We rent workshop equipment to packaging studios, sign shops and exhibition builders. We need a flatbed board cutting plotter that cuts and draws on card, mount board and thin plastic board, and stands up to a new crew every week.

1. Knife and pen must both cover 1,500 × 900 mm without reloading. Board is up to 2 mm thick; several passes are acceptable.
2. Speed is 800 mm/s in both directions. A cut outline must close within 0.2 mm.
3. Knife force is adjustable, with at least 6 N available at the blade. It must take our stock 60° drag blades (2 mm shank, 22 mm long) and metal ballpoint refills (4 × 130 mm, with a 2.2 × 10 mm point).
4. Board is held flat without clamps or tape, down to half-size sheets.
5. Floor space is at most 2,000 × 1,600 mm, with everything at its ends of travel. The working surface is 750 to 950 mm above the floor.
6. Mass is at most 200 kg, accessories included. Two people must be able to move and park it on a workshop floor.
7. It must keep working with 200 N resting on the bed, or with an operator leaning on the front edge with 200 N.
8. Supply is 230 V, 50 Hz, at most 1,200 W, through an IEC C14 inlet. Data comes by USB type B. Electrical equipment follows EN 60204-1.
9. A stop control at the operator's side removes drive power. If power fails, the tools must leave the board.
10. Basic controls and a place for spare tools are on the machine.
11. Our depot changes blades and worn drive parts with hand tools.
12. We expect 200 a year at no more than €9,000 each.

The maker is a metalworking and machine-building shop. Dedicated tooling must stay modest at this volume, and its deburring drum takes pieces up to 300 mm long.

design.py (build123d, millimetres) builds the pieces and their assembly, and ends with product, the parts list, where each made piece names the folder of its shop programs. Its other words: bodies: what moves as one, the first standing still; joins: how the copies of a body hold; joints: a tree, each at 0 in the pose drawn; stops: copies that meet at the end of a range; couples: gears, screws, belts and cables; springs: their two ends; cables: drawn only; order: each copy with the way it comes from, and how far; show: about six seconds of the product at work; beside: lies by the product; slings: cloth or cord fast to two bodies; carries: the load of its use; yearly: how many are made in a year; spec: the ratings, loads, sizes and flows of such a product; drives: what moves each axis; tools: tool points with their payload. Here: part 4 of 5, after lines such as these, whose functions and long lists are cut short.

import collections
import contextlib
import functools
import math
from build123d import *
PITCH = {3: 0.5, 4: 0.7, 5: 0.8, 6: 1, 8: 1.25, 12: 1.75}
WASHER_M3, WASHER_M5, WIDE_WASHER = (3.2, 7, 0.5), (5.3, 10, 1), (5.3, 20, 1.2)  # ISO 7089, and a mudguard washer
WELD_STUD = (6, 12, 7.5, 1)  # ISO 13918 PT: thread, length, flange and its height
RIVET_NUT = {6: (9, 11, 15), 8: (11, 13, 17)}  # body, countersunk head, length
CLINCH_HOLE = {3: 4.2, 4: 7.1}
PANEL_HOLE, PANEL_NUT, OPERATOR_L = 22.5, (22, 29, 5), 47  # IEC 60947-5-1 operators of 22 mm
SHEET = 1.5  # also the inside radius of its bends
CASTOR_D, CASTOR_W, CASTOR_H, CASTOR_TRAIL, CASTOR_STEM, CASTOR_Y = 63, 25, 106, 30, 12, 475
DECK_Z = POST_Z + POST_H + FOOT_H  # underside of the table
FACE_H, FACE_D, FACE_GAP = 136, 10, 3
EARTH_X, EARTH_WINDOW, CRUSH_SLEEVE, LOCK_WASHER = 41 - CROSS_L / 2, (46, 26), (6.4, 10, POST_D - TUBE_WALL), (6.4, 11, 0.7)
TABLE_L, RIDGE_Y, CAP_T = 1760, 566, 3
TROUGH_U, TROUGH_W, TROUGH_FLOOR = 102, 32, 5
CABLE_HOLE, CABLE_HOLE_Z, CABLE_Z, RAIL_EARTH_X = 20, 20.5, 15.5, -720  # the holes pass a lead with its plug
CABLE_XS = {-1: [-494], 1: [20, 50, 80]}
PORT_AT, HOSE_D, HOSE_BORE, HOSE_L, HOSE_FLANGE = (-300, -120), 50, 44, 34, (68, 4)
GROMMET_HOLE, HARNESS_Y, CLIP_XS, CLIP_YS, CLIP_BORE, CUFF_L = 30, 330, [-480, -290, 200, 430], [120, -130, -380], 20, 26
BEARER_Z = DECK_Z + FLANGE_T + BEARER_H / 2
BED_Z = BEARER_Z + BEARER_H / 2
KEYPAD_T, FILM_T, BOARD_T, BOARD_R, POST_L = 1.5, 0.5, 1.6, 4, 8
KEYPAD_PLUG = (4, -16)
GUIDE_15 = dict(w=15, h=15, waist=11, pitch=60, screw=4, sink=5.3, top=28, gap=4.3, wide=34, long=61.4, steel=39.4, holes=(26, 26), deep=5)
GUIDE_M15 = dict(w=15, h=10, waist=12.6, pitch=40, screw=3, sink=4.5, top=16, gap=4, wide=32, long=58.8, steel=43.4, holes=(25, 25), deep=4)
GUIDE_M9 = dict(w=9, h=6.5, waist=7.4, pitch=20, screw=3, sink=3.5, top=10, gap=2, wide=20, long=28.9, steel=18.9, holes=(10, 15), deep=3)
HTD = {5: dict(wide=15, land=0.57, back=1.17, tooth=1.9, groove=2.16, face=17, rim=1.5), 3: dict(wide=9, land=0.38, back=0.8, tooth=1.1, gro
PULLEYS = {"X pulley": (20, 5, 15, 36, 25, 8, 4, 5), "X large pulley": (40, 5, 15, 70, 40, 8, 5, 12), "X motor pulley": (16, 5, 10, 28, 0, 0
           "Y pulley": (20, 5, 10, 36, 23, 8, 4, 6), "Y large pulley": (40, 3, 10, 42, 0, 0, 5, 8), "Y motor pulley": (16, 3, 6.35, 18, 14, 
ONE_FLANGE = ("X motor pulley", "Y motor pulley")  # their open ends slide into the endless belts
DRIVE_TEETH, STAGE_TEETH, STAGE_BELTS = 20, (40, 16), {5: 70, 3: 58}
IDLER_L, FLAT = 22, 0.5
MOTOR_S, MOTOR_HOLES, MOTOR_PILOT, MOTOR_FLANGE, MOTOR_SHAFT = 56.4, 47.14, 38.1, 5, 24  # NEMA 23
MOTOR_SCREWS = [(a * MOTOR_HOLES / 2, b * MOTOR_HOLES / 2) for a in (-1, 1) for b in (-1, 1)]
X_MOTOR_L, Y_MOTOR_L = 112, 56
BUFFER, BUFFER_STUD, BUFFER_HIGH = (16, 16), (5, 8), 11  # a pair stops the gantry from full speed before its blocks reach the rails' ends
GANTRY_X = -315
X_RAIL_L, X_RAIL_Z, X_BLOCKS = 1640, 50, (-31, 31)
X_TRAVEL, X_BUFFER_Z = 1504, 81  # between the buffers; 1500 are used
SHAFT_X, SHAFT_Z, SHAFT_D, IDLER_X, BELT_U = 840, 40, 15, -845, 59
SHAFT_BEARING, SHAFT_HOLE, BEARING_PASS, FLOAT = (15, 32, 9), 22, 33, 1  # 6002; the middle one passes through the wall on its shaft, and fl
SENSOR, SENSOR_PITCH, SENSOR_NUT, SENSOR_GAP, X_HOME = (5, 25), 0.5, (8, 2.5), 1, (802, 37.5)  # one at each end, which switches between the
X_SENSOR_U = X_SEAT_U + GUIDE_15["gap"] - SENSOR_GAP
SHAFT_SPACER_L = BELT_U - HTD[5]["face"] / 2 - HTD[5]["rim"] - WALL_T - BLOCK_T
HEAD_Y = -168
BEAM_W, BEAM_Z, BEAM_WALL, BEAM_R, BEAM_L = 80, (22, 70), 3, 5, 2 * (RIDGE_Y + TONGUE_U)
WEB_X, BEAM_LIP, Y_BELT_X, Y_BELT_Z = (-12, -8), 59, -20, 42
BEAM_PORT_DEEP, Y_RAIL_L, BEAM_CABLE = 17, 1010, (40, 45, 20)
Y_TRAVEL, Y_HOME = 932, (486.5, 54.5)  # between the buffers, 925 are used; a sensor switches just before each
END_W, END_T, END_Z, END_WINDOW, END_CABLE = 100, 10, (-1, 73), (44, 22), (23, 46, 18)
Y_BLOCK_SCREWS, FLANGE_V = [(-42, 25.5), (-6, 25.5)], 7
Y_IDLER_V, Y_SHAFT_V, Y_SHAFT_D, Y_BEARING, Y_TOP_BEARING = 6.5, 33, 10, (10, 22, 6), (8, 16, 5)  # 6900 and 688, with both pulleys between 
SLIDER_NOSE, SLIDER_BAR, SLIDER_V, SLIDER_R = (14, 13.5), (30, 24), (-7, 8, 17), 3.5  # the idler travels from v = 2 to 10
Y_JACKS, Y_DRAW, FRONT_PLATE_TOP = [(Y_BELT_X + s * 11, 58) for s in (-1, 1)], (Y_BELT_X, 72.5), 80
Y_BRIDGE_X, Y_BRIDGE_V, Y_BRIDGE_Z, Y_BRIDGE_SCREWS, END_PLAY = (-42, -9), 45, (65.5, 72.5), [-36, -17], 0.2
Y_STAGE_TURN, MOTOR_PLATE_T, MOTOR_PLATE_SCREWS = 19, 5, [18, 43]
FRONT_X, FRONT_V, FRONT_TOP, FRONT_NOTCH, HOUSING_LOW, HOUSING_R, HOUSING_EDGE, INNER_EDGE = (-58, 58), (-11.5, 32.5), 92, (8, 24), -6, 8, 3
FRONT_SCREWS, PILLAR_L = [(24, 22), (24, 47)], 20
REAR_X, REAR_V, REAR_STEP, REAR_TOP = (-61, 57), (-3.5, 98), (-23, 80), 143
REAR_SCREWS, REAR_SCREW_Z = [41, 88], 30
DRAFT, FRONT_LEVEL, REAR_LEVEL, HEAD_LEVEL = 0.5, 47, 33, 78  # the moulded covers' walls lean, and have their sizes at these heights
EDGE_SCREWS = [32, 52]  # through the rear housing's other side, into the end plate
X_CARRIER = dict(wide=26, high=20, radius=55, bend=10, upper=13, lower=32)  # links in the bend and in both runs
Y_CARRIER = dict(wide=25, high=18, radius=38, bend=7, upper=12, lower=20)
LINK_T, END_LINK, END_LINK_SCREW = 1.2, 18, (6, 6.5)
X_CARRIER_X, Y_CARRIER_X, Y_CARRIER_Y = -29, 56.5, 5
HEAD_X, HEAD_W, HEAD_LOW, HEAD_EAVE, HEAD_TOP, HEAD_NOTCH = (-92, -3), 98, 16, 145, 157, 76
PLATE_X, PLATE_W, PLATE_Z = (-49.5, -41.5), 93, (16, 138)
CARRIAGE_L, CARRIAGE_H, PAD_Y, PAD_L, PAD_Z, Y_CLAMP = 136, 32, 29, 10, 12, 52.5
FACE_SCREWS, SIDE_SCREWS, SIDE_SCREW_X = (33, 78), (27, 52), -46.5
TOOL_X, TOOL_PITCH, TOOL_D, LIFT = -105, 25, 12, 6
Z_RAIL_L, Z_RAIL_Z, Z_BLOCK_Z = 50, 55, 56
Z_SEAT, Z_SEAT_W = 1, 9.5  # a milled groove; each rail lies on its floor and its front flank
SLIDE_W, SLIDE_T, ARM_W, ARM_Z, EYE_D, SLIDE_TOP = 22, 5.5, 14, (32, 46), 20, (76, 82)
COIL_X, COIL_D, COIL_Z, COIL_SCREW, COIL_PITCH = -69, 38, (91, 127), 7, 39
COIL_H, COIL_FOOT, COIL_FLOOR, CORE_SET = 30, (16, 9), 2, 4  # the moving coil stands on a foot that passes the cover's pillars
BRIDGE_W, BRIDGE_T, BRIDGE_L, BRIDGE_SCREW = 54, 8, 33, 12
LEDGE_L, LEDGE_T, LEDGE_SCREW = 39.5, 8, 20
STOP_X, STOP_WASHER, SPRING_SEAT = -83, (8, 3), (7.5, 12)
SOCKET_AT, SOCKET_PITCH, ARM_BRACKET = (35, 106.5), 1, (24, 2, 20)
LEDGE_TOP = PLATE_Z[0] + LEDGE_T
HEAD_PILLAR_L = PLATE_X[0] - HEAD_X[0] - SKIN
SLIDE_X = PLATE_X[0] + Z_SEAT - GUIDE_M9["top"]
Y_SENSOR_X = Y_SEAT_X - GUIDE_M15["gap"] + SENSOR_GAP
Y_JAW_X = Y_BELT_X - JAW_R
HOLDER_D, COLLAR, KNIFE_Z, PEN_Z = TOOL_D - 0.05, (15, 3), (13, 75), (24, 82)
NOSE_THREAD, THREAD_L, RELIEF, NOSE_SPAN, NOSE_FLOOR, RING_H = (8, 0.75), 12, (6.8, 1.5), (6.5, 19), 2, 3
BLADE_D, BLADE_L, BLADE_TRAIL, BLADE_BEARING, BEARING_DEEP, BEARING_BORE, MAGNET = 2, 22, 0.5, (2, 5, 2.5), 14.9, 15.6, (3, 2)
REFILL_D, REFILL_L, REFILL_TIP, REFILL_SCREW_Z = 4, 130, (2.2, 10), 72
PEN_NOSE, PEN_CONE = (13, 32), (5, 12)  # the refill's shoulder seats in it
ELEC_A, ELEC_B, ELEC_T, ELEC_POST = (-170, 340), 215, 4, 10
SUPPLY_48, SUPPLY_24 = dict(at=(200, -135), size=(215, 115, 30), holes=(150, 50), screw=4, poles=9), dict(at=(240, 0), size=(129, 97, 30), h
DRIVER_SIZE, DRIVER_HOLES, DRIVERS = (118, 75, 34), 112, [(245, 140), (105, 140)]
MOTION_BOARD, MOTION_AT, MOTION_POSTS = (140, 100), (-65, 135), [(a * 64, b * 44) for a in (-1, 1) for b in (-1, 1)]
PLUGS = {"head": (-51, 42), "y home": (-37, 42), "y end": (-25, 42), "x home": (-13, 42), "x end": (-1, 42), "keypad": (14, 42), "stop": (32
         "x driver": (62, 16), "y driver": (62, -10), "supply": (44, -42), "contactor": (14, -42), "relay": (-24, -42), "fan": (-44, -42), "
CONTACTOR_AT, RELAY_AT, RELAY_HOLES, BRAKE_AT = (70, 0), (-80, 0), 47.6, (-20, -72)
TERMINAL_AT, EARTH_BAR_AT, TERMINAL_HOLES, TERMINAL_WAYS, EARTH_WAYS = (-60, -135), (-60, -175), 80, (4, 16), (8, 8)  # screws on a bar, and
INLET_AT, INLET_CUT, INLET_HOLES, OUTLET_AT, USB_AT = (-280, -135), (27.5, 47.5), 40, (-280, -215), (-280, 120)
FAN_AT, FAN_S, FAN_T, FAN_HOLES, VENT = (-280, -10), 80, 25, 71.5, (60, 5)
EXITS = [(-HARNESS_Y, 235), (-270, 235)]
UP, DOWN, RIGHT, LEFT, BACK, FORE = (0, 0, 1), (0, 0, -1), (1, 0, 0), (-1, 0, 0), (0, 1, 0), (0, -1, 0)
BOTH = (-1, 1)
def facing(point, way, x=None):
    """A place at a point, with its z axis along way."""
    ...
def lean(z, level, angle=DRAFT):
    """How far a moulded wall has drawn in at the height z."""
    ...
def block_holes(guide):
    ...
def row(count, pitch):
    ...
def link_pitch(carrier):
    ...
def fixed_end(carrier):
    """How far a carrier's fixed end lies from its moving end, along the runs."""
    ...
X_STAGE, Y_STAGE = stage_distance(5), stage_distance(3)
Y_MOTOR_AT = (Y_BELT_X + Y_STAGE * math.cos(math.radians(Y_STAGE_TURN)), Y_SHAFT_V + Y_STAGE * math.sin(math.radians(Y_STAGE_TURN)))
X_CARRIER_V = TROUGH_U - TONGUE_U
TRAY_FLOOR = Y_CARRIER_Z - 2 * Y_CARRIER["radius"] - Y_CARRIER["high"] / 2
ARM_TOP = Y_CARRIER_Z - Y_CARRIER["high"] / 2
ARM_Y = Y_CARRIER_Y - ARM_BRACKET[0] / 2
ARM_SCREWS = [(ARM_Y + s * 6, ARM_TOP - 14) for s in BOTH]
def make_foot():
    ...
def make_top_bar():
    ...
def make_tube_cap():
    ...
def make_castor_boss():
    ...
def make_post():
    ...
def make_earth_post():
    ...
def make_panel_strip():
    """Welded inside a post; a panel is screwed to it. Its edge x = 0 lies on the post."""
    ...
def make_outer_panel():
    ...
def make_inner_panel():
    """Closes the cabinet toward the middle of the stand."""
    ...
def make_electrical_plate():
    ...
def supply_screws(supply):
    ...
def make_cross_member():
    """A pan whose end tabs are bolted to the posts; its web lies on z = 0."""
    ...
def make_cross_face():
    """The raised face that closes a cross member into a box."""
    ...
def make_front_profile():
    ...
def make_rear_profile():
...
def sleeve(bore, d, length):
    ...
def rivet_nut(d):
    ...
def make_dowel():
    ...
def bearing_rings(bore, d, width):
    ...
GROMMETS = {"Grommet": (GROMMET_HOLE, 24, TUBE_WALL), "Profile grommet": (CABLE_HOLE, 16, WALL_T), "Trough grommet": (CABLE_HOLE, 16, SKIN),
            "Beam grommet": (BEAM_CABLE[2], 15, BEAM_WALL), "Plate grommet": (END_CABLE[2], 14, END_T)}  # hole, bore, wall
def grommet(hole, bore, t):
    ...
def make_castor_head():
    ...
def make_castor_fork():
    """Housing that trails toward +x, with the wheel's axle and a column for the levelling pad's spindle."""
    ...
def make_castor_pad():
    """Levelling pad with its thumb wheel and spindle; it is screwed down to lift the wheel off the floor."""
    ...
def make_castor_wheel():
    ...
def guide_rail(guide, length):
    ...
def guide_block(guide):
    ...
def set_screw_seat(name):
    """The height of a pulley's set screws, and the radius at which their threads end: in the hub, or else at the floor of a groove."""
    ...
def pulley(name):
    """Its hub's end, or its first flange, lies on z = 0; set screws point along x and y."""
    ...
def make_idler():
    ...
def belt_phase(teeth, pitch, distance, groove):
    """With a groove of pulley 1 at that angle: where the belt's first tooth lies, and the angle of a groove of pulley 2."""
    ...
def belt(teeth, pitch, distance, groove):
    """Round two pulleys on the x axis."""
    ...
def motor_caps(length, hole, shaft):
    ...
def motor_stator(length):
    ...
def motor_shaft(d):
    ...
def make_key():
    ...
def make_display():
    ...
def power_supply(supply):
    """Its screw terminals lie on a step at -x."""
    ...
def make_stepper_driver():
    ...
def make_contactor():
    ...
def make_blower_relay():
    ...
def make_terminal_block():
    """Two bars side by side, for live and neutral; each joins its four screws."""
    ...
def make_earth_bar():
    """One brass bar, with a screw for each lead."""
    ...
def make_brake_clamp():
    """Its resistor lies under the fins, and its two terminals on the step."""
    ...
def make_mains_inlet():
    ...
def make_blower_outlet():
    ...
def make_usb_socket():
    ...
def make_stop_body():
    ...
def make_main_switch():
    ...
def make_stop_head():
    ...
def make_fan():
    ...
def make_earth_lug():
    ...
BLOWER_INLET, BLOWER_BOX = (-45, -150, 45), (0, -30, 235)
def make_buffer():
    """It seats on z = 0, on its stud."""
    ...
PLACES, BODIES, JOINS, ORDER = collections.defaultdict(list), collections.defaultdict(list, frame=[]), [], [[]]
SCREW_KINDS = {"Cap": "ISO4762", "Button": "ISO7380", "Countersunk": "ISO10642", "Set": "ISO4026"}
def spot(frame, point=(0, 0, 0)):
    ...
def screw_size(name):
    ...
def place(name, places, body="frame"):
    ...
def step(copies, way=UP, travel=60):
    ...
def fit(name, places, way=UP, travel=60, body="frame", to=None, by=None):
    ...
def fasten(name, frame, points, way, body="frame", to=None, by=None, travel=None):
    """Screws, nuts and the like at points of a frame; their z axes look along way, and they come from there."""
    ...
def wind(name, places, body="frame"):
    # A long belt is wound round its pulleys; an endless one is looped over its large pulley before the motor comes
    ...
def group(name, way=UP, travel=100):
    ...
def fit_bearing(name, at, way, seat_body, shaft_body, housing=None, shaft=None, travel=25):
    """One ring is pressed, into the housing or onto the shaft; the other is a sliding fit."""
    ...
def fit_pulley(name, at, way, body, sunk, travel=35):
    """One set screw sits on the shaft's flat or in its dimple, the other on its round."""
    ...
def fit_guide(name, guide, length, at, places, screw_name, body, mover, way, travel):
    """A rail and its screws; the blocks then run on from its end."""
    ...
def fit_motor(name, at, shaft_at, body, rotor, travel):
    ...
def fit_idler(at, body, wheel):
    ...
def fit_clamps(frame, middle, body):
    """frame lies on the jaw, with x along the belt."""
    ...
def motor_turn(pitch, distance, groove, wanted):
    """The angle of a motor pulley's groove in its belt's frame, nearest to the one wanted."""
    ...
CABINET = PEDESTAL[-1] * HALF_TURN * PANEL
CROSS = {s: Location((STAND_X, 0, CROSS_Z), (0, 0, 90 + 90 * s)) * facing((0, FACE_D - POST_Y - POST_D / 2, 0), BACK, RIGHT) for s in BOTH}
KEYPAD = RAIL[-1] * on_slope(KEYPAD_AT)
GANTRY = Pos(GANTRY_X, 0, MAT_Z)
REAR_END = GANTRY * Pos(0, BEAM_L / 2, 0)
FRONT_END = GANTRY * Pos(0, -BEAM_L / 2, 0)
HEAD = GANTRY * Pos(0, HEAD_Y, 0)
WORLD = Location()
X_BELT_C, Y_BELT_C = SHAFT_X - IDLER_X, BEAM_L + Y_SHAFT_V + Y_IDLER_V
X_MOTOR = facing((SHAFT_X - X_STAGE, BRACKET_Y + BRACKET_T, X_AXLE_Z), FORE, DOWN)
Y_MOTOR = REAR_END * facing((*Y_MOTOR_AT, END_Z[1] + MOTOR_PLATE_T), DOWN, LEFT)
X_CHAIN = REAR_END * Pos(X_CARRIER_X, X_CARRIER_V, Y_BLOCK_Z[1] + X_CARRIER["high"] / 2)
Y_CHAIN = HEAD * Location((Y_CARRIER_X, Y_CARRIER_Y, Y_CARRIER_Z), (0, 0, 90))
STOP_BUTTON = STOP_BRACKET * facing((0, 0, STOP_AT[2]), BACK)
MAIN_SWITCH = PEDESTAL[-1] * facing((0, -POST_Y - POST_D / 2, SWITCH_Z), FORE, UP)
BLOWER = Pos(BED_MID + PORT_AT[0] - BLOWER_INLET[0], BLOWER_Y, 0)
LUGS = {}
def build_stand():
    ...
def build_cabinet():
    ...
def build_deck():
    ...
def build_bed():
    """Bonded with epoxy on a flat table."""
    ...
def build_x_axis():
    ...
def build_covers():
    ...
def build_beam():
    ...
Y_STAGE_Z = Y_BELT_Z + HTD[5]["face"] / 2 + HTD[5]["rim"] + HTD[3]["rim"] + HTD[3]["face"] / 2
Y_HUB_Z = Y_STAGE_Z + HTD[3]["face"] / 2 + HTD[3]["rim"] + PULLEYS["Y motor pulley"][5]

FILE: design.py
def build_y_axis():
    axle = REAR_END * Location((Y_BELT_X, Y_SHAFT_V, 0), (0, 0, 90))
    fit("Y bearing block", [REAR_END], BACK, 30, "gantry")
    fasten("Button screw M4x16", REAR_END, [(x, END_T + FLANGE_V, z) for x, z in Y_BLOCK_SCREWS], BACK, "gantry")
    with group("y shaft", UP, 70):
        shaft, = fit("Y shaft", [axle], body="y shaft")
        fit_bearing("Y bearing", axle * Pos(0, 0, Y_COLLAR_Z[0] - Y_BEARING[2]), DOWN, "gantry", "y shaft", shaft=shaft)
        fit_pulley("Y pulley", axle * Pos(0, 0, Y_COLLAR_Z[1]), UP, "y shaft", FLAT, 55)
        fit_pulley("Y large pulley", axle * Pos(0, 0, Y_STAGE_Z - HTD[3]["face"] / 2 - HTD[3]["rim"]), UP, "y shaft", FLAT)
        fit_bearing("Y top bearing", axle * Pos(0, 0, Y_TOP_Z), UP, "gantry", "y shaft", shaft=shaft)
    wind("Y stage belt", [REAR_END * Location((Y_BELT_X, Y_SHAFT_V, Y_STAGE_Z - HTD[3]["wide"] / 2), (0, 0, Y_STAGE_TURN))], "gantry")
    fit("Y bearing bridge", [REAR_END], UP, 30, "gantry")
    fasten("Button screw M4x16", REAR_END, [(x, END_T / 2, Y_BRIDGE_Z[1]) for x in Y_BRIDGE_SCREWS], UP, "gantry")
    turn = math.radians(Y_STAGE_TURN + motor_turn(3, Y_STAGE, -Y_STAGE_TURN, 90 - Y_STAGE_TURN))
    flat = (math.cos(turn), math.sin(turn), 0)
    with group("y motor", UP, 40):
        fit("Y motor plate", [REAR_END * Pos(0, 0, END_Z[1])], body="gantry")
        fit_motor("Y motor", Y_MOTOR, facing(spot(Y_MOTOR), DOWN, flat), "gantry", "y rotor", 30)
        fasten("Cap screw M4x10", Y_MOTOR, [(*p, -MOTOR_FLANGE) for p in MOTOR_SCREWS], DOWN, "gantry")
        fit_pulley("Y motor pulley", REAR_END * facing((*Y_MOTOR_AT, Y_HUB_Z), DOWN, flat), DOWN, "y rotor", FLAT)
    fasten("Cap screw M4x12", REAR_END, [(x, END_T / 2, END_Z[1] + MOTOR_PLATE_T) for x in MOTOR_PLATE_SCREWS], UP, "gantry")
    idler = FRONT_END * Pos(Y_BELT_X, -Y_IDLER_V, 0)
    with group("y idler", FORE, 40):
        fit("Y idler bracket", [idler * Location((0, 0, SLIDER_Z), (0, 0, 180))], body="gantry")
        groove = belt_phase((DRIVE_TEETH, DRIVE_TEETH), 5, Y_BELT_C, 90)[1]
        fit_idler(idler * facing((0, 0, Y_BELT_Z), DOWN, FORE) * Rot(0, 0, groove), "gantry", "y idler")
        fasten("Button screw M8x35", idler, [(0, 0, SLIDER_Z - IDLER_L)], DOWN, "gantry")
    fasten("Set screw M4x16", FRONT_END, [(x, -END_T - 16, z) for x, z in Y_JACKS], FORE, "gantry")
    fasten("Button screw M4x25", FRONT_END, [(Y_DRAW[0], -Y_IDLER_V - SLIDER_V[2], Y_DRAW[1])], FORE, "gantry")
    wind("Y belt", [REAR_END * facing((Y_BELT_X, Y_SHAFT_V, Y_BELT_Z + HTD[5]["wide"] / 2), DOWN, FORE)], "gantry")
    fit_clamps(HEAD * facing((Y_JAW_X, 0, Y_BELT_Z), LEFT, BACK), Y_CLAMP, "head")


def build_head():
    front, back = PLATE_X
    with group("head", LEFT, 30):
        fit("Head plate", [HEAD], body="head")
        for y, tool in zip(TOOL_YS, TOOLS):
            at = HEAD * Pos(0, y, 0)
            fit_guide("Lift", GUIDE_M9, Z_RAIL_L, at * facing((front + Z_SEAT, 0, Z_RAIL_Z), LEFT, UP), [Z_BLOCK_Z - Z_RAIL_Z], "Cap screw M3x8", "head", tool, UP, 45)
            fit("Tool slide", [at], LEFT, 20, tool)
            fasten("Cap screw M3x8", at, [(SLIDE_X - SLIDE_T, a, Z_BLOCK_Z + b) for b, a in block_holes(GUIDE_M9)], LEFT, tool)
        fit("Return spring", [HEAD * Pos(STOP_X, y, LEDGE_TOP) for y in TOOL_YS], DOWN, 20, "head")
        fit("Spring ledge", [HEAD * Pos(front, 0, PLATE_Z[0])], DOWN, 20, "head")
        fasten("Countersunk screw M3x16", HEAD, [(back, s * LEDGE_SCREW, LEDGE_Z) for s in BOTH], RIGHT, "head")
        fasten("Stop washer", HEAD, [(STOP_X, y, ARM_Z[1]) for y in TOOL_YS], UP, "head")
        fasten("Stop screw", HEAD, [(STOP_X, y, LEDGE_TOP) for y in TOOL_YS], UP, "head", travel=35)
        for y, tool in zip(COIL_YS, TOOLS):
            step(place("Voice coil", [HEAD * Pos(COIL_X, y, SLIDE_TOP[1])], tool) + place("Voice coil magnet", [HEAD * Pos(COIL_X, y, COIL_Z[1])], "head"), UP, 10)
        fit("Coil bridge", [HEAD * Pos(front, 0, COIL_Z[1])], UP, 20, "head")
        fasten("Cap screw M4x16", HEAD, [(back, s * BRIDGE_SCREW, BRIDGE_Z) for s in BOTH], RIGHT, "head")
        for name, high in (("Washer M3", 0), ("Button screw M3x12", WASHER_M3[2])):
            fasten(name, HEAD, [(COIL_X + s * COIL_SCREW, y, COIL_Z[1] + BRIDGE_T + high) for y in COIL_YS for s in BOTH], UP, "head")
        fasten("Head socket", HEAD, [(back, *SOCKET_AT)], RIGHT, "head")
        fasten("Head pillar", HEAD, [(front, s * FACE_SCREWS[0], FACE_SCREWS[1]) for s in BOTH], LEFT, "head")
        fit("Carrier arm", [HEAD * Pos(back, ARM_Y, ARM_TOP)], RIGHT, 10, "head")
        fasten("Cap screw M3x8", HEAD, [(back + ARM_BRACKET[1], y, z) for y, z in ARM_SCREWS], RIGHT, "head")
    fasten("Cap screw M4x16", HEAD, [(front, y, z) for y, z in PADS], LEFT, "head")


def fit_carrier(name, at, size, moving_body, fixed_body, sheets=(0, 0)):
    """Its ends are screwed to tapped metal, or bolted through sheets of these thicknesses."""
    fit(name, [at], UP, 150, fixed_body)
    floor = LINK_T - size["high"] / 2
    for x, z, body, t in ((0, floor, moving_body, sheets[0]), (fixed_end(size), floor - 2 * size["radius"], fixed_body, sheets[1])):
        heads = [(x - END_LINK_SCREW[0], s * END_LINK_SCREW[1], z) for s in BOTH]
        fasten("Button screw M3x8" if t else "Button screw M3x6", at, heads, UP, body)
        if t:
            fasten("Lock nut M3", at, [(a, b, z - LINK_T - t) for a, b, _ in heads], DOWN, body, travel=8)


def build_hoods():
    fit_carrier("X carrier", X_CHAIN, X_CARRIER, "gantry", "frame")
    fit_carrier("Y carrier", Y_CHAIN, Y_CARRIER, "head", "gantry", (ARM_BRACKET[1], SHEET))
    fit("Rear housing", [REAR_END], UP, 150, "gantry")
    fasten("Button screw M4x10", REAR_END, [(REAR_X[0] + lean(REAR_SCREW_Z, REAR_LEVEL), v, REAR_SCREW_Z) for v in REAR_SCREWS], LEFT, "gantry")
    fasten("Button screw M4x10", REAR_END, [(REAR_X[1] - lean(z, REAR_LEVEL), END_T / 2, z) for z in EDGE_SCREWS], RIGHT, "gantry")
    fasten("Housing pillar", FRONT_END, [(x, -END_T, z) for x, z in FRONT_SCREWS], FORE, "gantry")
    fit("Front housing", [FRONT_END], UP, 100, "gantry")
    fasten("Button screw M4x10", FRONT_END, [(x, lean(z, FRONT_LEVEL) - FRONT_V[1], z) for x, z in FRONT_SCREWS], FORE, "gantry")
    fit("Head cover", [HEAD], UP, 145, "head")
    fasten("Button screw M3x8", HEAD, [(HEAD_X[0], s * FACE_SCREWS[0], FACE_SCREWS[1]) for s in BOTH], LEFT, "head")
    for s in BOTH:
        fasten("Button screw M3x8", HEAD, [(SIDE_SCREW_X, s * (HEAD_W / 2 - lean(z, HEAD_LEVEL)), z) for z in SIDE_SCREWS], (0, s, 0), "head")


def build_tools():
    knife, pen = (HEAD * Pos(TOOL_X, y, 0) for y in TOOL_YS)
    with group("knife", UP, 50):
        body, = fit("Knife body", [knife], body="knife slide")
        magnet, = fit("Blade magnet", [knife * Pos(0, 0, LIFT + BLADE_L)], DOWN, 20, "blade")
        for z in (BEARING_DEEP - BLADE_BEARING[2], 0):
            fit_bearing("Blade bearing", knife * Pos(0, 0, KNIFE_Z[0] + z), DOWN, "knife slide", "blade", body)
        fit("Blade", [knife * Pos(0, 0, LIFT)], DOWN, 20, "blade", magnet, "magnet")
        fit("Lock ring", [knife * Pos(0, 0, NOSE_SPAN[1])], DOWN, 20, "knife slide")
        fit("Knife nose", [knife], DOWN, 20, "knife slide")
    with group("pen", UP, 50):
        fit("Pen holder", [pen], body="pen slide")
        fit("Pen nose", [pen], DOWN, 20, "pen slide")
        fit("Refill", [pen * Pos(0, 0, LIFT)], UP, 80, "pen slide")
        fasten("Set screw M3x4", pen, [(0, -REFILL_D / 2 - 4, REFILL_SCREW_Z)], FORE, "pen slide")
    for at, s, tool in zip((knife, pen), (1, -1), TOOLS):
        fasten("Thumb screw", at, [(0, s * (HOLDER_D / 2 + 8), sum(ARM_Z) / 2)], (0, s, 0), tool, travel=10)


TOOLS = ("knife slide", "pen slide")
for build in (build_stand, build_cabinet, build_deck, build_bed, build_x_axis, build_covers, build_beam, build_y_axis, build_head, build_hoods, build_tools):
    build()
blower, = fit("Blower", [BLOWER], UP, 20)
fasten("Hose cuff", BLOWER * Pos(*BLOWER_INLET), [(0, CUFF_L, 0)], FORE, to=blower, by="clamp", travel=30)


# ==== Wiring
# 230 V, 10 A: fused inlet -> main switch (both poles) -> live and neutral bars of the terminal block -> logic supply;
#   -> contactor poles 1 and 2 -> motor supply; -> solid state relay -> fused outlet -> blower (4 A).
#   Earth: inlet -> earth bar, one lead a screw -> both supplies, outlet, the studs of post, inner panel and door, and the table's rear profile;
#   a jumper bonds each cross member.
# 48 V, 7.3 A, motor supply, never switched: -> X driver -> X motor (4.2 A a phase); -> Y driver -> Y motor (2.8 A), through the X carrier;
#   -> brake clamp, which burns what braking returns (4 J, 120 W at most) and holds the rail under 53 V. The drivers bear 80 V.
# 24 V, 4.5 A, logic supply: -> motion board, whose converters give 5 V, 2 A and 3.3 V, 0.3 A; -> contactor pole 3 -> both coil bridges.
#   Bridges, each regulating its current to a set value, behind a resettable fuse -> head cable, through both carriers -> knife coil or pen coil, in turn (0.8 A running, 2.5 A peak).
#   Outputs: step and direction to both drivers, blower relay, fan and contactor coil.
#   Inputs: a sensor at each end of X and of Y (these through the X carrier), both drivers' alarms, stop button, the contactor's mirror contact,
#   USB socket; serial line and 5 V to the keypad board.
# Stop button: one contact feeds the contactor's coil and the blower relay, the other enables both drivers; with a welded contactor there is no reset.

CABLES = []
LIVE, NEUTRAL, EARTH, PLUS, MINUS, SIGNAL, SHEATH = "#7a4a24 plastic", "#2a5fc0 plastic", "#8fb52a plastic", "red plastic", "black plastic", "grey plastic", "black rubber"
CORE_D, SIGNAL_D, BEND = 2.5, 4, 3.3  # bends have a radius of 3.3 diameters


def cable(d, finish, *runs):
    """Each run is a body, a frame and corners in it; a corner's fourth number is its own radius."""
    corners = [(body, Vector(spot(frame, p[:3])), p[3] if len(p) > 3 else BEND * d) for body, frame, points in runs for p in points]
    ways = [(b[1] - a[1]).normalized() for a, b in zip(corners, corners[1:])]
    through = [(corners[0][0], corners[0][1], ways[0])]
    for (body, at, radius), before, after in zip(corners[1:], ways, ways[1:]):
        leg = radius * math.tan(math.radians(before.get_angle(after)) / 2)
        through += [(body, at - before * leg, before), (body, at + after * leg, after)]
    through.append((corners[-1][0], corners[-1][1], ways[-1]))
    kept = [b for a, b in zip([None, *through], through) if not a or (b[1] - a[1]).length > 0.5]
    CABLES.append({"d": d, "finish": finish, "through": [[body, [round(v, 2) for v in at], [round(v, 4) for v in way]] for body, at, way in kept]})


def wire(finish, start, end, d=CORE_D):
    """Up from a terminal in the cabinet, across under the door and down again."""
    level = 65 + 3 * (len(CABLES) % 3)
    cable(d, finish, ("frame", CABINET, [start, (*start[:2], level), (*end[:2], level), end]))


def terminal(at, a, b, high):
    return at[0] + a, at[1] + b, ELEC_POST + ELEC_T + high


def supply_poles(supply):
    return [terminal(supply["at"], 8 - supply["size"][0] / 2, b, 20) for b in row(supply["poles"], 9.5)]


def plug(name):
    return terminal(MOTION_AT, *PLUGS[name], POST_L + BOARD_T - ELEC_T)


def wire_cabinet():
    motor, logic = supply_poles(SUPPLY_48), supply_poles(SUPPLY_24)
    live, neutral = ([terminal(TERMINAL_AT, a, b, 14) for a in row(*TERMINAL_WAYS)] for b in (6, -6))
    earth = [terminal(EARTH_BAR_AT, a, 0, 14) for a in row(*EARTH_WAYS)]
    inlet, outlet = ([(at[0] + a, at[1] + 10, 24) for a in row(3, 8)] for at in (INLET_AT, OUTLET_AT))
    pole = lambda k, side: terminal(CONTACTOR_AT, row(5, 8.5)[k], 22 * side, 34)  # coil, three poles, mirror contact
    back = spot(CABINET.inverse() * MAIN_SWITCH, (0, 0, -OPERATOR_L))
    for k, (finish, bar) in enumerate(((LIVE, live), (NEUTRAL, neutral))):
        for start, s in ((inlet[k], 1), (bar[0], -1)):
            a, b, z, level = back[0], back[1] + 4 * s, back[2] + 8 * k - 4, 68 + 3 * k
            cable(CORE_D, finish, ("frame", CABINET, [start, (*start[:2], level), (a - 30, b, level), (a - 30, b, z), (a, b, z)]))
        wire(finish, bar[1], outlet[k] if k else terminal(RELAY_AT, 12, -16, 23))
        wire(finish, bar[2], logic[k])
        wire(finish, bar[3], pole(1 + k, 1))
        wire(finish, pole(1 + k, -1), motor[k])
    wire(LIVE, terminal(RELAY_AT, -12, -16, 23), outlet[0])
    for screw_at, end in ((earth[0], outlet[2]), (earth[1], inlet[2]), (earth[6], logic[2]), (earth[7], motor[2])):
        wire(EARTH, screw_at, end)
    a, b, z = spot(CABINET.inverse() * LUGS["post"], (0, -20, 2.5))
    cable(CORE_D, EARTH, ("frame", CABINET, [earth[5], (*earth[5][:2], 56), (a - 50, b - 50, 56), (a, b - 30, z), (a, b, z)]))
    a, b, z = spot(CABINET.inverse() * LUGS["panel"], (0, -20, 2.5))
    cable(CORE_D, EARTH, ("frame", CABINET, [earth[2], (*earth[2][:2], 50), (a, b - 15, 50), (a, b - 15, z), (a, b, z)]))
    a, b, z = spot(CABINET.inverse() * LUGS["door"], (0, -20, 2.5))  # with a loop, so that the door can be set aside
    cable(CORE_D, EARTH, ("frame", CABINET, [earth[4], (*earth[4][:2], 59), (150, -200, 59), (150, -230, 59), (a - 20, -230, 59), (a - 20, b - 30, 59), (a, b - 12, z), (a, b, z)]))
    runs, y, z = leave_cabinet(earth[3], 1, 4, DECK_Z + 25)
    tail = spot(LUGS["table"], (0, -20, 2.5))
    cable(CORE_D, EARTH, *runs, ("frame", WORLD, [(tail[0], y, z), (tail[0], tail[1] - 30, tail[2]), tail]))
    for s, at in CROSS.items():
        tail = spot(at.inverse() * LUGS[s, "tab"], (0, -20, 2.5))
        low = SHEET + LOCK_WASHER[2] + 2.5 - FACE_D
        cable(CORE_D, EARTH, ("frame", at, [(EARTH_X + 20, 0, low), (EARTH_X + 29, 0, low), (EARTH_X + 29, 0, 18), (tail[0], 10, tail[2]), tail]))
    wire(PLUS, logic[5], pole(3, -1))
    for k, (plus, minus) in enumerate([[terminal(at, a, -32.5, 26) for a in (25, 15)] for at in DRIVERS] + [[terminal(BRAKE_AT, a, -19, 18) for a in (25, 15)]]):
        wire(PLUS, motor[6 + k], plus)
        wire(MINUS, motor[3 + k], minus)
    for axis, at in zip("xy", DRIVERS):
        wire(SIGNAL, plug(axis + " driver"), terminal(at, -25, -32.5, 26), SIGNAL_D)
    a, b, z = plug("supply")
    for finish, start, pin in ((PLUS, logic[6], -1), (MINUS, logic[4], 0), (PLUS, pole(3, 1), 1)):
        wire(finish, start, (a + 5 * pin, b, z))
    a, b, z = plug("contactor")
    for finish, s in ((PLUS, -1), (MINUS, 1)):
        wire(finish, (a - 2.5 + 1.25 * s, b, z), pole(0, s))
        wire(SIGNAL, (a + 2.5 + 1.25 * s, b, z), pole(4, s), 1.5)
        wire(finish, (plug("relay")[0] + 1.25 * s, b, z), terminal(RELAY_AT, 12 * s, 16, 23))
        wire(finish, (plug("fan")[0] + s, b, z), (FAN_AT[0] + 30 + 2 * s, FAN_AT[1] + 30 - 2 * s, SHEET + FAN_T), 1.5)
    wire(SIGNAL, plug("usb"), (*USB_AT, 24), SIGNAL_D)


def leave_cabinet(start, hole, place_in_bundle, z):
    """From a plug out through a grommet and up to the height z; gives the runs, and the cable's y and z under the table."""
    dy, dz = (6.8 * (place_in_bundle < 5) * f(math.radians(72 * place_in_bundle)) for f in (math.cos, math.sin))  # five round a sixth
    a, b, level = EXITS[hole][0] - dy, EXITS[hole][1] + dz, 61 + 2 * place_in_bundle
    x, y, low = spot(CABINET, (a, b, dz - 35))
    return [("frame", CABINET, [start, (*start[:2], level), (a, b, level)]), ("frame", WORLD, [(x, y, low), (x, y, z + dz)])], y, z + dz


def through_carrier(at, size, lane, fixed_body, moving_body):
    r, bend = size["radius"], -END_LINK - size["upper"] * link_pitch(size) - size["radius"]
    return [(fixed_body, at, [(bend, lane, -2 * r, r)]), (moving_body, at, [(bend, lane, 0, r)])]


def wire_table():
    motor_plugs = [terminal(at, 0, 32.5, 26) for at in DRIVERS]
    runs, y, z = leave_cabinet(motor_plugs[0], 0, 3, BEARER_Z)
    socket = spot(X_MOTOR, (0, MOTOR_S / 2 + 5.5, 1 - X_MOTOR_L))
    cable(6, SHEATH, *runs, ("frame", WORLD, [(socket[0], y, z), (socket[0], socket[1] + 60, socket[2]), socket]))
    x, low, front = CABLE_XS[-1][0], DECK_Z + CABLE_Z, CLIP_YS[-1] - 30
    runs, y, z = leave_cabinet(plug("stop"), 1, 3, BEARER_Z)
    back = spot(STOP_BUTTON, (0, 0, -OPERATOR_L))
    cable(SIGNAL_D, SIGNAL, *runs, ("frame", WORLD, [(x - 3, y, z), (x - 3, front, z), (back[0], front - 70, back[2]), back]))
    runs, y, z = leave_cabinet(plug("keypad"), 1, 2, BEARER_Z)
    under, end = spot(KEYPAD, (*KEYPAD_PLUG, -52)), spot(KEYPAD, (*KEYPAD_PLUG, KEYPAD_T - POST_L - BOARD_T))
    cable(SIGNAL_D, SIGNAL, *runs, ("frame", WORLD, [(x, y, z), (x, front, z), (x, front - 70, low), (x, under[1], low), under, end]))
    tail, level = RIDGE_Y + X_SENSOR_U - SENSOR[1], DECK_Z + X_HOME[1]
    runs, y, z = leave_cabinet(plug("x home"), 1, 0, level)
    cable(3, SHEATH, *runs, ("frame", WORLD, [(-X_HOME[0], y, z), (-X_HOME[0], tail, z)]))
    runs, y, z = leave_cabinet(plug("x end"), 0, 1, BEARER_Z)
    cable(3, SHEATH, *runs, ("frame", WORLD, [(X_HOME[0], y, z), (X_HOME[0], tail - 40, level), (X_HOME[0], tail, level)]))

    def to_gantry(start, place_in_bundle, hole, lane, aside=0):
        runs, y, z = leave_cabinet(start, 0, place_in_bundle, BEARER_Z)
        x = CABLE_XS[1][hole] + aside
        under_table = [(x, y, z), (x, y + 60, z), (x, y + 140, low), (x, RIDGE_Y + TROUGH_U + lane, low)]
        return [*runs, ("frame", WORLD, under_table), *through_carrier(X_CHAIN, X_CARRIER, lane, "frame", "gantry")]

    z, v = spot(REAR_END.inverse() * X_CHAIN)[2], X_CARRIER_V
    socket = spot(REAR_END.inverse() * Y_MOTOR, (0, MOTOR_S / 2 + 5.5, 13 - Y_MOTOR_L))
    cable(6, SHEATH, *to_gantry(motor_plugs[1], 4, 2, 6), ("gantry", REAR_END, [(-25, v + 6, z), (*socket[:2], z), socket]))
    for name, place_in_bundle, s, lane, x, high in (("y home", 0, 1, -8, END_CABLE[0] + 4, END_CABLE[1] + 2), ("y end", 5, -1, -4.5, END_CABLE[0] + 3, END_CABLE[1] - 4)):
        y = s * Y_HOME[0]
        on_floor = [(x, BEAM_L / 2 - 60, BEAM_Z[0] + 15), (x, y + 70, BEAM_Z[0] + 15)] * (s < 0)
        cable(3, SHEATH, *to_gantry(plug(name), place_in_bundle, 0, lane, -2 * s), ("gantry", REAR_END, [(x, v + lane, z), (x, 40, z + 6), (x, 20, high), (x, -20, high)]),
              ("gantry", GANTRY, [*on_floor, (x, y + 30, Y_HOME[1]), (x, y, Y_HOME[1]), (Y_SENSOR_X + SENSOR[1], y, Y_HOME[1])]))
    x, high, floor = END_CABLE[0] - 3, BEAM_CABLE[1], TRAY_FLOOR + Y_CARRIER["high"] / 2
    cable(5, SHEATH, *to_gantry(plug("head"), 2, 1, 0), ("gantry", REAR_END, [(x, v, z), (x, 42, z), (x, 20, high)]),
          ("gantry", GANTRY, [(x, BEAM_CABLE[0], high), (Y_CARRIER_X, BEAM_CABLE[0], high), (Y_CARRIER_X, 15, high), (Y_CARRIER_X, -15, floor)]),
          *through_carrier(Y_CHAIN, Y_CARRIER, 0, "gantry", "head"), ("head", HEAD, [(Y_CARRIER_X, *SOCKET_AT), (PLATE_X[1] + 11, *SOCKET_AT)]))
    # The coils' leads pass beside and over the knife's magnet, and hang down in front, between the two
    x, low = PLATE_X[0] - BRIDGE_L - 3, SLIDE_TOP[1] + 4
    for y, tool, apart in zip(COIL_YS, TOOLS, (1.5, -1.5)):
        z, lane, top = SOCKET_AT[1] + apart, COIL_YS[0] + COIL_D / 2 + 4 - apart, BRIDGE_Z - apart
        beside = [(PLATE_X[1] - 10, SOCKET_AT[0], z), (PLATE_X[0] - 5, SOCKET_AT[0], z), (PLATE_X[0] - 12, lane, z), (x, lane, z)]
        cable(2, PLUS, ("head", HEAD, [*beside, (x, lane, top), (x, apart, top)]), (tool, HEAD, [(x, apart, low), (COIL_X - COIL_FOOT[0] / 2, y, low)]))


def connect_blower():
    x, y, z = spot(BLOWER, BLOWER_INLET)
    cable(HOSE_D + 5, "#55585c plastic", ("frame", WORLD, [(x, PORT_AT[1], BED_Z - HOSE_L), (x, PORT_AT[1], z), (x, y, z)]))
    start, end = spot(CABINET, (OUTLET_AT[0], OUTLET_AT[1] - 13.5, 15)), spot(BLOWER, (-40, BLOWER_BOX[1], BLOWER_BOX[2] - 15))
    cable(7, SHEATH, ("frame", WORLD, [start, (start[0] + 90, *start[1:]), (end[0] - 60, *end[1:]), end]))


wire_cabinet()
wire_table()
connect_blower()


# ==== What each piece is

WHITE, BLACK, BRIGHT, STEEL = "#eceee9 paint", "#111214 paint", "aluminium", "zinc steel"
TUBE, PLATE, PROFILE, BLOCK, SOFT_SHEET = "mild steel S235", "steel DC01", "aluminium 6063-T6", "aluminium 6061-T6", "aluminium 5052-H32"
MADE = [
    (TUBE, WHITE, ["Foot", "Top bar", "Post", "Earth post", "Tube cap", "Castor boss", "Panel strip", "Bearer", "Motor bearer"]),
    (PLATE, WHITE, ["Outer panel", "Inner panel", "Cross member", "Cross face", "End trim", "Drive cover", "Drive guard", "Stop bracket"]),
    (PLATE, STEEL, ["Carrier shelf", "Keypad plate"]),
    (PLATE, BLACK, ["Carrier arm"]),
    (TUBE, STEEL, ["Motor bracket"]),
    (PROFILE, WHITE, ["Ridge strip", "Front cover", "Rear cover"]),
    (PROFILE, "black anodised", ["Front profile", "Rear profile"]),
    (PROFILE, "#f1f0ea paint", ["Beam"]),
    (PROFILE, BRIGHT, ["Side bar", "End bar"]),
    (SOFT_SHEET, WHITE, ["Front cap", "Rear cap"]),
    (SOFT_SHEET, BRIGHT, ["Top skin", "Bottom skin", "Long rib", "Cross rib", "Name plate"]),
    (BLOCK, "black anodised", ["Saddle", "Front end plate", "Rear end plate", "Head plate", "Y carriage"]),
    (BLOCK, BRIGHT, ["Electrical plate", "Belt clamp", "Suction port", "Bearing block", "Idler bracket", "Y idler bracket", "Y bearing block", "Y motor plate", "Coil bridge", "Spring ledge", "Tool slide",
                     "Knife body", "Knife nose", "Lock ring", "Pen holder", "Pen nose", "Y bearing bridge", "Stop block"]),
    ("steel C45", "steel", ["Half shaft", "Y shaft"]),
    ("stainless steel 304", "stainless steel", ["Shim"]),
    ("spring steel", "steel", ["Return spring"]),
    ("ABS", "#111214 plastic", ["Front housing", "Rear housing", "Head cover"]),
    ("ABS", "#f2f2f6 plastic", ["Tool tray"]),
    ("PET", "#b9d6f0 plastic", ["Keypad film"]),
    ("FR4", "green plastic", ["Motion board", "Keypad board"]),
]


def thread(male, d, start, end, pitch=None):
    return {"male": male, "d": d, "pitch": pitch or PITCH[d], "from": start, "to": end}


def along_z(male, d, z0, z1, points=((0, 0),), pitch=None):
    return [thread(male, d, (*p, z0), (*p, z1), pitch) for p in points]


def bought(name, material, finish, grams, threads=None, **more):
    return {"bought": name, "material": material, "finish": finish, "grams": grams, **({"threads": threads} if threads else {}), **more}


def bought_guide(name, sold_as, guide, rail_grams, block_grams):
    holes = along_z(False, guide["screw"], guide["top"], guide["top"] - guide["deep"], block_holes(guide))
    return {name + " rail": bought(sold_as, "bearing steel", "ground steel", rail_grams), name + " block": bought(sold_as, "bearing steel", "ground steel", block_grams, holes)}


def bought_motor(name, sold_as, grams, threads=None):
    return {name + " caps": bought(sold_as, "die-cast aluminium", BRIGHT, 110, threads), name + " stator": bought(sold_as, "laminated steel", "black paint", grams - 120),
            name + " shaft": bought(sold_as, "stainless steel 303", "ground steel", 6)}


def bought_pulley(name, grams):
    (teeth, pitch, bore, _, hub, _, d, _), (z, r) = PULLEYS[name], set_screw_seat(name)
    holes = [thread(False, d, (x * bore / 2, y * bore / 2, z), (x * r, y * r, z)) for x, y, _ in (RIGHT, BACK)]
    form = ", without hub" * (not hub) + ", one flange" * (name in ONE_FLANGE)
    return {name: bought(f"timing pulley HTD {pitch}M, {teeth} teeth, {HTD[pitch]['wide']} mm belt, bore {bore}{form}", "aluminium 6061", BRIGHT, grams, holes)}


def bought_belt(pitch, length, kind, grams):
    return bought(f"timing belt round-tooth {pitch} mm, {HTD[pitch]['wide']} wide, {kind}, {length} long", "rubber", "black rubber", grams, flexible=True)


def bought_supply(sold_as, supply, grams):
    return bought(sold_as, "aluminium", BRIGHT, grams, along_z(False, supply["screw"], 0, 5, [(a - supply["at"][0], b - supply["at"][1]) for a, b in supply_screws(supply)]))


CASTOR, IDLER = "levelling castor 63 x 25, M12 x 25, with pad and thumb wheel, 250 kg", "toothed idler HTD 5M, 20 teeth, on two ball bearings, bore 8"
VOICE_COIL, STOP = "voice coil actuator 38 x 45, 24 V, 8 ohm, 12.5 N/A, 10 N running, 30 N peak, 10 mm stroke", "emergency stop button 22 mm, latching, 2 NC, 24 V 3 A"
PIECES = {name: {"folder": name.lower().replace(" ", "_"), "material": material, "finish": finish} for material, finish, names in MADE for name in names}
PIECES["Knife body"]["threads"] = along_z(True, NOSE_THREAD[0], KNIFE_Z[0], KNIFE_Z[0] + THREAD_L, pitch=NOSE_THREAD[1])
PIECES["Knife nose"]["threads"] = along_z(False, NOSE_THREAD[0], NOSE_SPAN[1], NOSE_SPAN[0] + NOSE_FLOOR + 1.5, pitch=NOSE_THREAD[1])
PIECES["Pen holder"]["threads"] = along_z(True, NOSE_THREAD[0], PEN_Z[0], PEN_NOSE[1] - RELIEF[1], pitch=NOSE_THREAD[1])
PIECES["Pen nose"]["threads"] = along_z(False, NOSE_THREAD[0], PEN_NOSE[1], PEN_THREAD_Z, pitch=NOSE_THREAD[1])
PIECES["Lock ring"]["threads"] = along_z(False, NOSE_THREAD[0], RING_H, 0, pitch=NOSE_THREAD[1])
PIECES |= {name: {"bought": "{} M{}x{}".format(*screw_size(name)), "finish": "stainless steel" if "Button" in name else "blackened steel"} for name in PLACES if name.split()[0] in SCREW_KINDS}
PIECES |= {name: {"bought": ("ISO10511 " if "Lock" in name else "ISO4032 ") + name.split()[-1]} for name in PLACES if name.startswith(("Nut M", "Lock nut M"))}
PIECES |= {name: bought("rubber grommet, hole {}, bore {}, wall {}".format(*size), "rubber", "black rubber", size[0] / 10, flexible=True) for name, size in GROMMETS.items()}
PIECES |= {f"Rivet nut M{d}": bought(f"blind rivet nut M{d}, countersunk head, sheet 1.5-3.5, steel", STEEL, STEEL, d - 2.5, along_z(False, d, -4, -size[2])) for d, size in RIVET_NUT.items()}
PIECES |= {
    "Standoff M3x8": {"bought": "STANDOFF M3x8"},
    "Standoff M4x10": {"bought": "STANDOFF M4x10"},
    "Sensor nut": {"bought": "ISO4035 M5x0.5"},
    "Dowel": {"bought": "ISO2338 4x20"},
    "Washer M3": {"bought": "ISO7089 M3"},
    "Washer M5": {"bought": "ISO7089 M5"},
    "Wide washer": bought("mudguard washer 5.3 x 20 x 1.2, steel", STEEL, STEEL, 2.8),
    "Buffer": bought("polyurethane buffer 16 x 16, 80 Shore A, stud M5 x 8", "rubber", "black rubber", 7, along_z(True, BUFFER_STUD[0], 0, -BUFFER_STUD[1])),
    "Blade magnet": {"bought": "MAGNET 3x2"},
    **{f"{name} {ring} ring": {"bought": sold_as} for name, sold_as in (("Shaft bearing", "BEARING 6002"), ("Y bearing", "BEARING 6900"), ("Y top bearing", "BEARING 688")) for ring in ("inner", "outer")},
    **{f"Blade bearing {ring} ring": bought("miniature ball bearing MR52, 2 x 5 x 2.5", "bearing steel", "ground steel", 0.1) for ring in ("inner", "outer")},
    "Castor head": bought(CASTOR, STEEL, STEEL, 110, along_z(True, CASTOR_STEM, 0, 25)),
    "Castor fork": bought(CASTOR, "die-cast aluminium", "black paint", 170),
    "Castor wheel": bought(CASTOR, "PA6", "#17181a plastic", 75),
    "Castor pad": bought(CASTOR, STEEL, STEEL, 150),
    "Mat": bought("air-permeable cutting mat, 2 mm, cut to size", "porous PVC", "#a6c8ec plastic", 3000),
    **bought_guide("X", "profile rail and carriage 15, standard, 1640 long, 11.4 kN", GUIDE_15, 2380, 180),
    **bought_guide("Y", "profile rail and carriage miniature 15, long, 1010 long, 6.37 kN", GUIDE_M15, 1070, 92),
    **bought_guide("Lift", "profile rail and carriage miniature 9, standard, 50 long, 1.86 kN", GUIDE_M9, 19, 16),

    **bought_motor("X motor", "NEMA stepper motor 23, 56 x 112, D shaft 10 x 24, tapped flange, 3 N m, 4.2 A", 1600, along_z(False, 4, 0, -MOTOR_FLANGE, MOTOR_SCREWS)),
    **bought_motor("Y motor", "NEMA stepper motor 23, 56 x 56, D shaft 6.35 x 24, 1.2 N m, 2.8 A", 700),
    **bought_pulley("X pulley", 36), **bought_pulley("X large pulley", 180), **bought_pulley("X motor pulley", 17),
    **bought_pulley("Y pulley", 41), **bought_pulley("Y large pulley", 36), **bought_pulley("Y motor pulley", 8),
    "Idler": bought(IDLER, "aluminium 6061", BRIGHT, 34),
    "Idler sleeve": bought(IDLER, "bearing steel", "ground steel", 11),
    "X belt": bought_belt(5, 2 * X_BELT_C + 5 * DRIVE_TEETH, "open", 200),
    "Y belt": bought_belt(5, 2 * Y_BELT_C + 5 * DRIVE_TEETH, "open", 150),
    "X stage belt": bought_belt(5, 5 * STAGE_BELTS[5], "endless", 20),
    "Y stage belt": bought_belt(3, 3 * STAGE_BELTS[3], "endless", 4),
    "Coupling": bought("rigid clamp coupling, bore 15, 34 x 50, with four M5 screws", "steel", "blackened steel", 270),
    "Shaft spacer": bought("spacer sleeve 15.1 x 19 x 11, steel", STEEL, STEEL, 9),
    "X carrier": bought("cable carrier 17 x 21, radius 55, with end brackets", "PA6", "black plastic", 300, flexible=True),
    "Y carrier": bought("cable carrier 15 x 20, radius 38, with end brackets", "PA6", "black plastic", 170, flexible=True),
    "Home sensor": bought("inductive proximity sensor M5, range 1.5, 24 V, NPN, 3 leads", "stainless steel 303", "steel", 4, along_z(True, SENSOR[0], 0, SENSOR[1], pitch=SENSOR_PITCH)),
    "Voice coil": bought(VOICE_COIL, "copper on aluminium", "copper", 31, along_z(True, 4, 0, -6)),
    "Voice coil magnet": bought(VOICE_COIL, "steel", "nickel", 234, along_z(False, 3, 0, -6, [(s * COIL_SCREW, 0) for s in BOTH])),
    "Stop screw": bought("shoulder screw 4 x 25, M3", "stainless steel 303", "steel", 3, along_z(True, 3, 0, -6)),
    "Stop washer": bought("rubber washer 4 x 8 x 3", "rubber", "black rubber", 0.1),
    "Thumb screw": bought("knurled thumb screw M3 x 8", "stainless steel 303", "chrome", 4, along_z(True, 3, 0, -8)),
    "Head pillar": bought("hexagon standoff M3 x 40, male and female, brass", "brass", "brass", 8, along_z(True, 3, 0, -6) + along_z(False, 3, HEAD_PILLAR_L, HEAD_PILLAR_L - 9)),
    "Housing pillar": bought("hexagon standoff M4 x 20, male and female, brass", "brass", "brass", 7, along_z(True, 4, 0, -6) + along_z(False, 4, PILLAR_L, PILLAR_L - 9)),
    "Head socket": bought("round panel socket M8, 4 poles, 3 A", "brass", "nickel", 6, along_z(True, 8, 0, -10, pitch=SOCKET_PITCH)),
    "Blade": bought("drag knife blade, 60 degrees, shank 2", "hardened steel with a carbide edge", "ground steel", 0.5),
    "Refill": bought("ballpoint refill, metal, 4 x 130", "stainless steel 304", "chrome", 4),
    **{colour + " key": bought(f"tact switch 6 x 6 with round {colour.lower()} cap 12.5", "ABS", finish + " plastic", 0.8) for colour, finish in (("Blue", "#1f4fc4"), ("Green", "#25c9a5"), ("Red", "#e0283c"))},
    "Display": bought("graphic LCD module 192 x 64, serial, 5 V 0.3 W", "glass", "#86aeb8 plastic", 35),
    "Motor supply": bought_supply("enclosed power supply 230 V to 48 V 350 W", SUPPLY_48, 760),
    "Logic supply": bought_supply("enclosed power supply 230 V to 24 V 100 W", SUPPLY_24, 340),
    "Stepper driver": bought("microstep driver 20 to 80 V, 7 A peak, with enable input, alarm output and idle current reduction", "aluminium", "black paint", 280),
    "Contactor": bought("mini contactor, 3 poles and 1 NC mirror contact, 230 V 16 A, coil 24 V 3 W", "PA6", "grey plastic", 200),
    "Blower relay": bought("solid state relay 230 V 25 A, input 3 to 32 V", "PBT", "black plastic", 110),
    "Terminal block": bought("distribution terminal block, live bar and neutral bar, each with 4 linked screws, 230 V 25 A", "PA6", "black plastic", 45),
    "Earth bar": bought("earth bar, 8 ways, brass", "brass", "brass", 60),
    "Brake clamp": bought("regeneration clamp for a 48 V rail, 52 V, 10 ohm, 50 W mean, 270 W peak", "aluminium", "black paint", 130),
    "Main switch": bought("rotary main switch 22 mm, 2 poles, 230 V 16 A", "PA6", "black plastic", 55, along_z(True, 22, 0, -12, pitch=1)),
    "Mains inlet": bought("IEC C14 inlet with fuse, 230 V 10 A", "PA6", "black plastic", 30),
    "Blower outlet": bought("IEC C13 outlet with fuse, 230 V 10 A", "PA6", "black plastic", 25),
    "USB socket": bought("USB B panel socket, 22 mm", "PA6", "black plastic", 12, along_z(True, 22, 0, -12, pitch=1)),
    "Panel nut": bought("ring nut M22 x 1", "PA6", "black plastic", 2, along_z(False, 22, 5, 0, pitch=1)),
    "Stop button": bought(STOP, "PA6", "yellow plastic", 35, along_z(True, 22, 0, -12, pitch=1)),
    "Stop button head": bought(STOP, "PC", "red plastic", 12),
    "Fan": bought("fan 80 x 25, 24 V 2 W", "PBT", "black plastic", 80),
    "Cable clip": bought("stand-off cable clip 20, self-adhesive", "PA6", "black plastic", 4),
    "Hose cuff": bought("hose cuff 50 with worm-drive clip", "rubber", "black rubber", 45),
    "Weld stud": bought("weld stud M6 x 12, ISO 13918 PT, steel 4.8, copper plated", TUBE, "copper plated steel", 2.3, along_z(True, WELD_STUD[0], 2, WELD_STUD[1])),
    "Earth lug": bought("ring terminal lug M6, 2.5 mm2", "copper", "tin", 1.5),
    "Lock washer": bought("serrated lock washer M6, DIN 6798", "spring steel", STEEL, 0.3),
    "Crush sleeve": bought("spacer sleeve 6.4 x 10 x 38, steel", STEEL, STEEL, 14),
    "Blower": bought("side-channel blower 230 V 750 W, with silencers, vacuum relief valve and thermal cut-out", "die-cast aluminium", "#8d9296 paint", 15000),
}

X_RANGE = [s * X_TRAVEL / 2 - GANTRY_X for s in BOTH]
Y_RANGE = [s * Y_TRAVEL / 2 - HEAD_Y for s in BOTH]
TURN_PER_MM, REDUCTION = 360 / (5 * DRIVE_TEETH), STAGE_TEETH[0] / STAGE_TEETH[1]


def joint(name, kind, on, moves, at, axis, **more):
    return {"name": name, "type": kind, "on": on, "moves": moves, "at": at, "axis": axis, **more}


def copies(name, piece):
    return [at * piece for at in PLACES[name]]


def screws(name):
    return copies(name, screw(*screw_size(name)))


if __name__ == "__main__":
    assembly = Compound(children=[
        *copies("Foot", make_foot()),  # Foot
        *copies("Castor boss", make_castor_boss()),  # Castor boss
        *copies("Earth post", make_earth_post()),  # Earth post
        *copies("Post", make_post()),  # Post
        *copies("Top bar", make_top_bar()),  # Top bar
        *copies("Tube cap", make_tube_cap()),  # Tube cap
        *copies("Panel strip", make_panel_strip()),  # Panel strip
        *copies("Rivet nut M6", rivet_nut(6)),  # Rivet nut M6
        *copies("Rivet nut M8", rivet_nut(8)),  # Rivet nut M8
        *copies("Castor head", make_castor_head()),  # Castor head
        *copies("Castor fork", make_castor_fork()),  # Castor fork
        *copies("Castor wheel", make_castor_wheel()),  # Castor wheel
        *copies("Castor pad", make_castor_pad()),  # Castor pad
        *copies("Crush sleeve", sleeve(*CRUSH_SLEEVE)),  # Crush sleeve
        *copies("Main switch", make_main_switch()),  # Main switch
        *copies("Lock washer", sleeve(*LOCK_WASHER)),  # Lock washer
        *copies("Earth lug", make_earth_lug()),  # Earth lug
        *copies("Nut M6", nut(6)),  # Nut M6
        *copies("Cross member", make_cross_member()),  # Cross member
        *copies("Cross face", make_cross_face()),  # Cross face
        *copies("Inner panel", make_inner_panel()),  # Inner panel
        *copies("Standoff M4x10", sleeve(4, CLINCH_HOLE[4], ELEC_POST)),  # Standoff M4x10
        *copies("Grommet", grommet(*GROMMETS["Grommet"])),  # Grommet
        *copies("Mains inlet", make_mains_inlet()),  # Mains inlet
        *copies("Blower outlet", make_blower_outlet()),  # Blower outlet
        *copies("USB socket", make_usb_socket()),  # USB socket
        *copies("Panel nut", sleeve(*PANEL_NUT)),  # Panel nut
        *copies("Nut M3", nut(3)),  # Nut M3
        *copies("Weld stud", make_weld_stud()),  # Weld stud
        *copies("Fan", make_fan()),  # Fan
        *copies("Nut M4", nut(4)),  # Nut M4
        *copies("Electrical plate", make_electrical_plate()),  # Electrical plate
        *copies("Standoff M3x8", sleeve(3, CLINCH_HOLE[3], POST_L)),  # Standoff M3x8
        *copies("Motor supply", power_supply(SUPPLY_48)),  # Motor supply
        *copies("Logic supply", power_supply(SUPPLY_24)),  # Logic supply
        *copies("Stepper driver", make_stepper_driver()),  # Stepper driver
        *copies("Contactor", make_contactor()),  # Contactor
        *copies("Blower relay", make_blower_relay()),  # Blower relay
        *copies("Terminal block", make_terminal_block()),  # Terminal block
        *copies("Earth bar", make_earth_bar()),  # Earth bar
        *copies("Brake clamp", make_brake_clamp()),  # Brake clamp
        *copies("Motion board", make_motion_board()),  # Motion board
        *copies("Front profile", make_front_profile()),  # Front profile
        *copies("Profile grommet", grommet(*GROMMETS["Profile grommet"])),  # Profile grommet
        *copies("Ridge strip", make_ridge_strip()),  # Ridge strip
        *copies("Rear profile", make_rear_profile()),  # Rear profile
        *copies("Bearer", make_bearer()),  # Bearer
        *copies("Motor bearer", make_motor_bearer()),  # Motor bearer
        *copies("Home sensor", sleeve(0, *SENSOR)),  # Home sensor
        *copies("Sensor nut", make_sensor_nut()),  # Sensor nut
        *copies("Bottom skin", make_bottom_skin()),  # Bottom skin
        *copies("End bar", make_end_bar()),  # End bar
        *copies("Side bar", make_side_bar()),  # Side bar
        *copies("Long rib", make_long_rib()),  # Long rib
        *copies("Cross rib", make_cross_rib()),  # Cross rib
        *copies("Top skin", make_top_skin()),  # Top skin
        *copies("Suction port", make_suction_port()),  # Suction port
        *copies("Cable clip", make_cable_clip()),  # Cable clip
        *copies("Hose cuff", make_hose_cuff()),  # Hose cuff
        *copies("Mat", make_mat()),  # Mat
        *copies("X rail", guide_rail(GUIDE_15, X_RAIL_L)),  # X rail
        *copies("X block", guide_block(GUIDE_15)),  # X block
        *copies("Motor bracket", make_motor_bracket()),  # Motor bracket
        *copies("Bearing block", make_bearing_block()),  # Bearing block
        *copies("Washer M5", sleeve(*WASHER_M5)),  # Washer M5
        *copies("Wide washer", sleeve(*WIDE_WASHER)),  # Wide washer
        *copies("Shaft bearing outer ring", bearing_rings(*SHAFT_BEARING)[1]),  # Shaft bearing outer ring
        *copies("Shaft bearing inner ring", bearing_rings(*SHAFT_BEARING)[0]),  # Shaft bearing inner ring
        *copies("X motor caps", motor_caps(X_MOTOR_L, 4, PULLEYS["X motor pulley"][2])),  # X motor caps
        *copies("X motor stator", motor_stator(X_MOTOR_L)),  # X motor stator
        *copies("X motor shaft", motor_shaft(PULLEYS["X motor pulley"][2])),  # X motor shaft
        *copies("X motor pulley", pulley("X motor pulley")),  # X motor pulley
        *copies("X large pulley", pulley("X large pulley")),  # X large pulley
        *copies("X stage belt", belt(STAGE_TEETH, 5, X_STAGE, 90)),  # X stage belt
        *copies("Coupling", make_coupling()),  # Coupling
        *copies("Half shaft", make_half_shaft()),  # Half shaft
        *copies("Shaft spacer", sleeve(SHAFT_D + 0.1, 19, SHAFT_SPACER_L)),  # Shaft spacer
        *copies("X pulley", pulley("X pulley")),  # X pulley
        *copies("Idler bracket", make_idler_bracket()),  # Idler bracket
        *copies("Idler sleeve", sleeve(8, 12, IDLER_L)),  # Idler sleeve
        *copies("Idler", make_idler()),  # Idler
        *copies("Stop block", make_stop_block()),  # Stop block
        *copies("Buffer", make_buffer()),  # Buffer
        *copies("Saddle", make_saddle()),  # Saddle
        *copies("X belt", belt((DRIVE_TEETH, DRIVE_TEETH), 5, X_BELT_C, 90)),  # X belt
        *copies("Belt clamp", make_belt_clamp()),  # Belt clamp
        *copies("Front cover", make_front_cover()),  # Front cover
        *copies("Front cap", make_front_cap()),  # Front cap
        *copies("Rear cover", make_rear_cover()),  # Rear cover
        *copies("Trough grommet", grommet(*GROMMETS["Trough grommet"])),  # Trough grommet
        *copies("Rear cap", make_rear_cap()),  # Rear cap
        *copies("End trim", make_end_trim()),  # End trim
        *copies("Name plate", make_name_plate()),  # Name plate
        *copies("Drive cover", make_drive_cover()),  # Drive cover
        *copies("Stop bracket", make_stop_bracket()),  # Stop bracket
        *copies("Stop button", make_stop_body()),  # Stop button
        *copies("Stop button head", make_stop_head()),  # Stop button head
        *copies("Drive guard", make_drive_guard()),  # Drive guard
        *copies("Keypad plate", make_keypad_plate()),  # Keypad plate
        *copies("Keypad board", make_keypad_board()),  # Keypad board
        *copies("Blue key", make_key()),  # Blue key
        *copies("Green key", make_key()),  # Green key
        *copies("Red key", make_key()),  # Red key
        *copies("Display", make_display()),  # Display
        *copies("Keypad film", make_keypad_film()),  # Keypad film
        *copies("Tool tray", make_tool_tray()),  # Tool tray
        *copies("Outer panel", make_outer_panel()),  # Outer panel
        *copies("Beam", make_beam()),  # Beam
        *copies("Y rail", guide_rail(GUIDE_M15, Y_RAIL_L)),  # Y rail
        *copies("Y block", guide_block(GUIDE_M15)),  # Y block
        *copies("Beam grommet", grommet(*GROMMETS["Beam grommet"])),  # Beam grommet
        *copies("Y carriage", make_y_carriage()),  # Y carriage
        *copies("Carrier shelf", make_carrier_shelf()),  # Carrier shelf
        *copies("Front end plate", make_front_end_plate()),  # Front end plate
        *copies("Rear end plate", make_rear_end_plate()),  # Rear end plate
        *copies("Plate grommet", grommet(*GROMMETS["Plate grommet"])),  # Plate grommet
        *copies("Shim", make_shim()),  # Shim
        *copies("Dowel", make_dowel()),  # Dowel
        *copies("Y bearing block", make_y_bearing_block()),  # Y bearing block
        *copies("Y bearing outer ring", bearing_rings(*Y_BEARING)[1]),  # Y bearing outer ring
        *copies("Y bearing inner ring", bearing_rings(*Y_BEARING)[0]),  # Y bearing inner ring
        *copies("Y shaft", make_y_shaft()),  # Y shaft
        *copies("Y pulley", pulley("Y pulley")),  # Y pulley
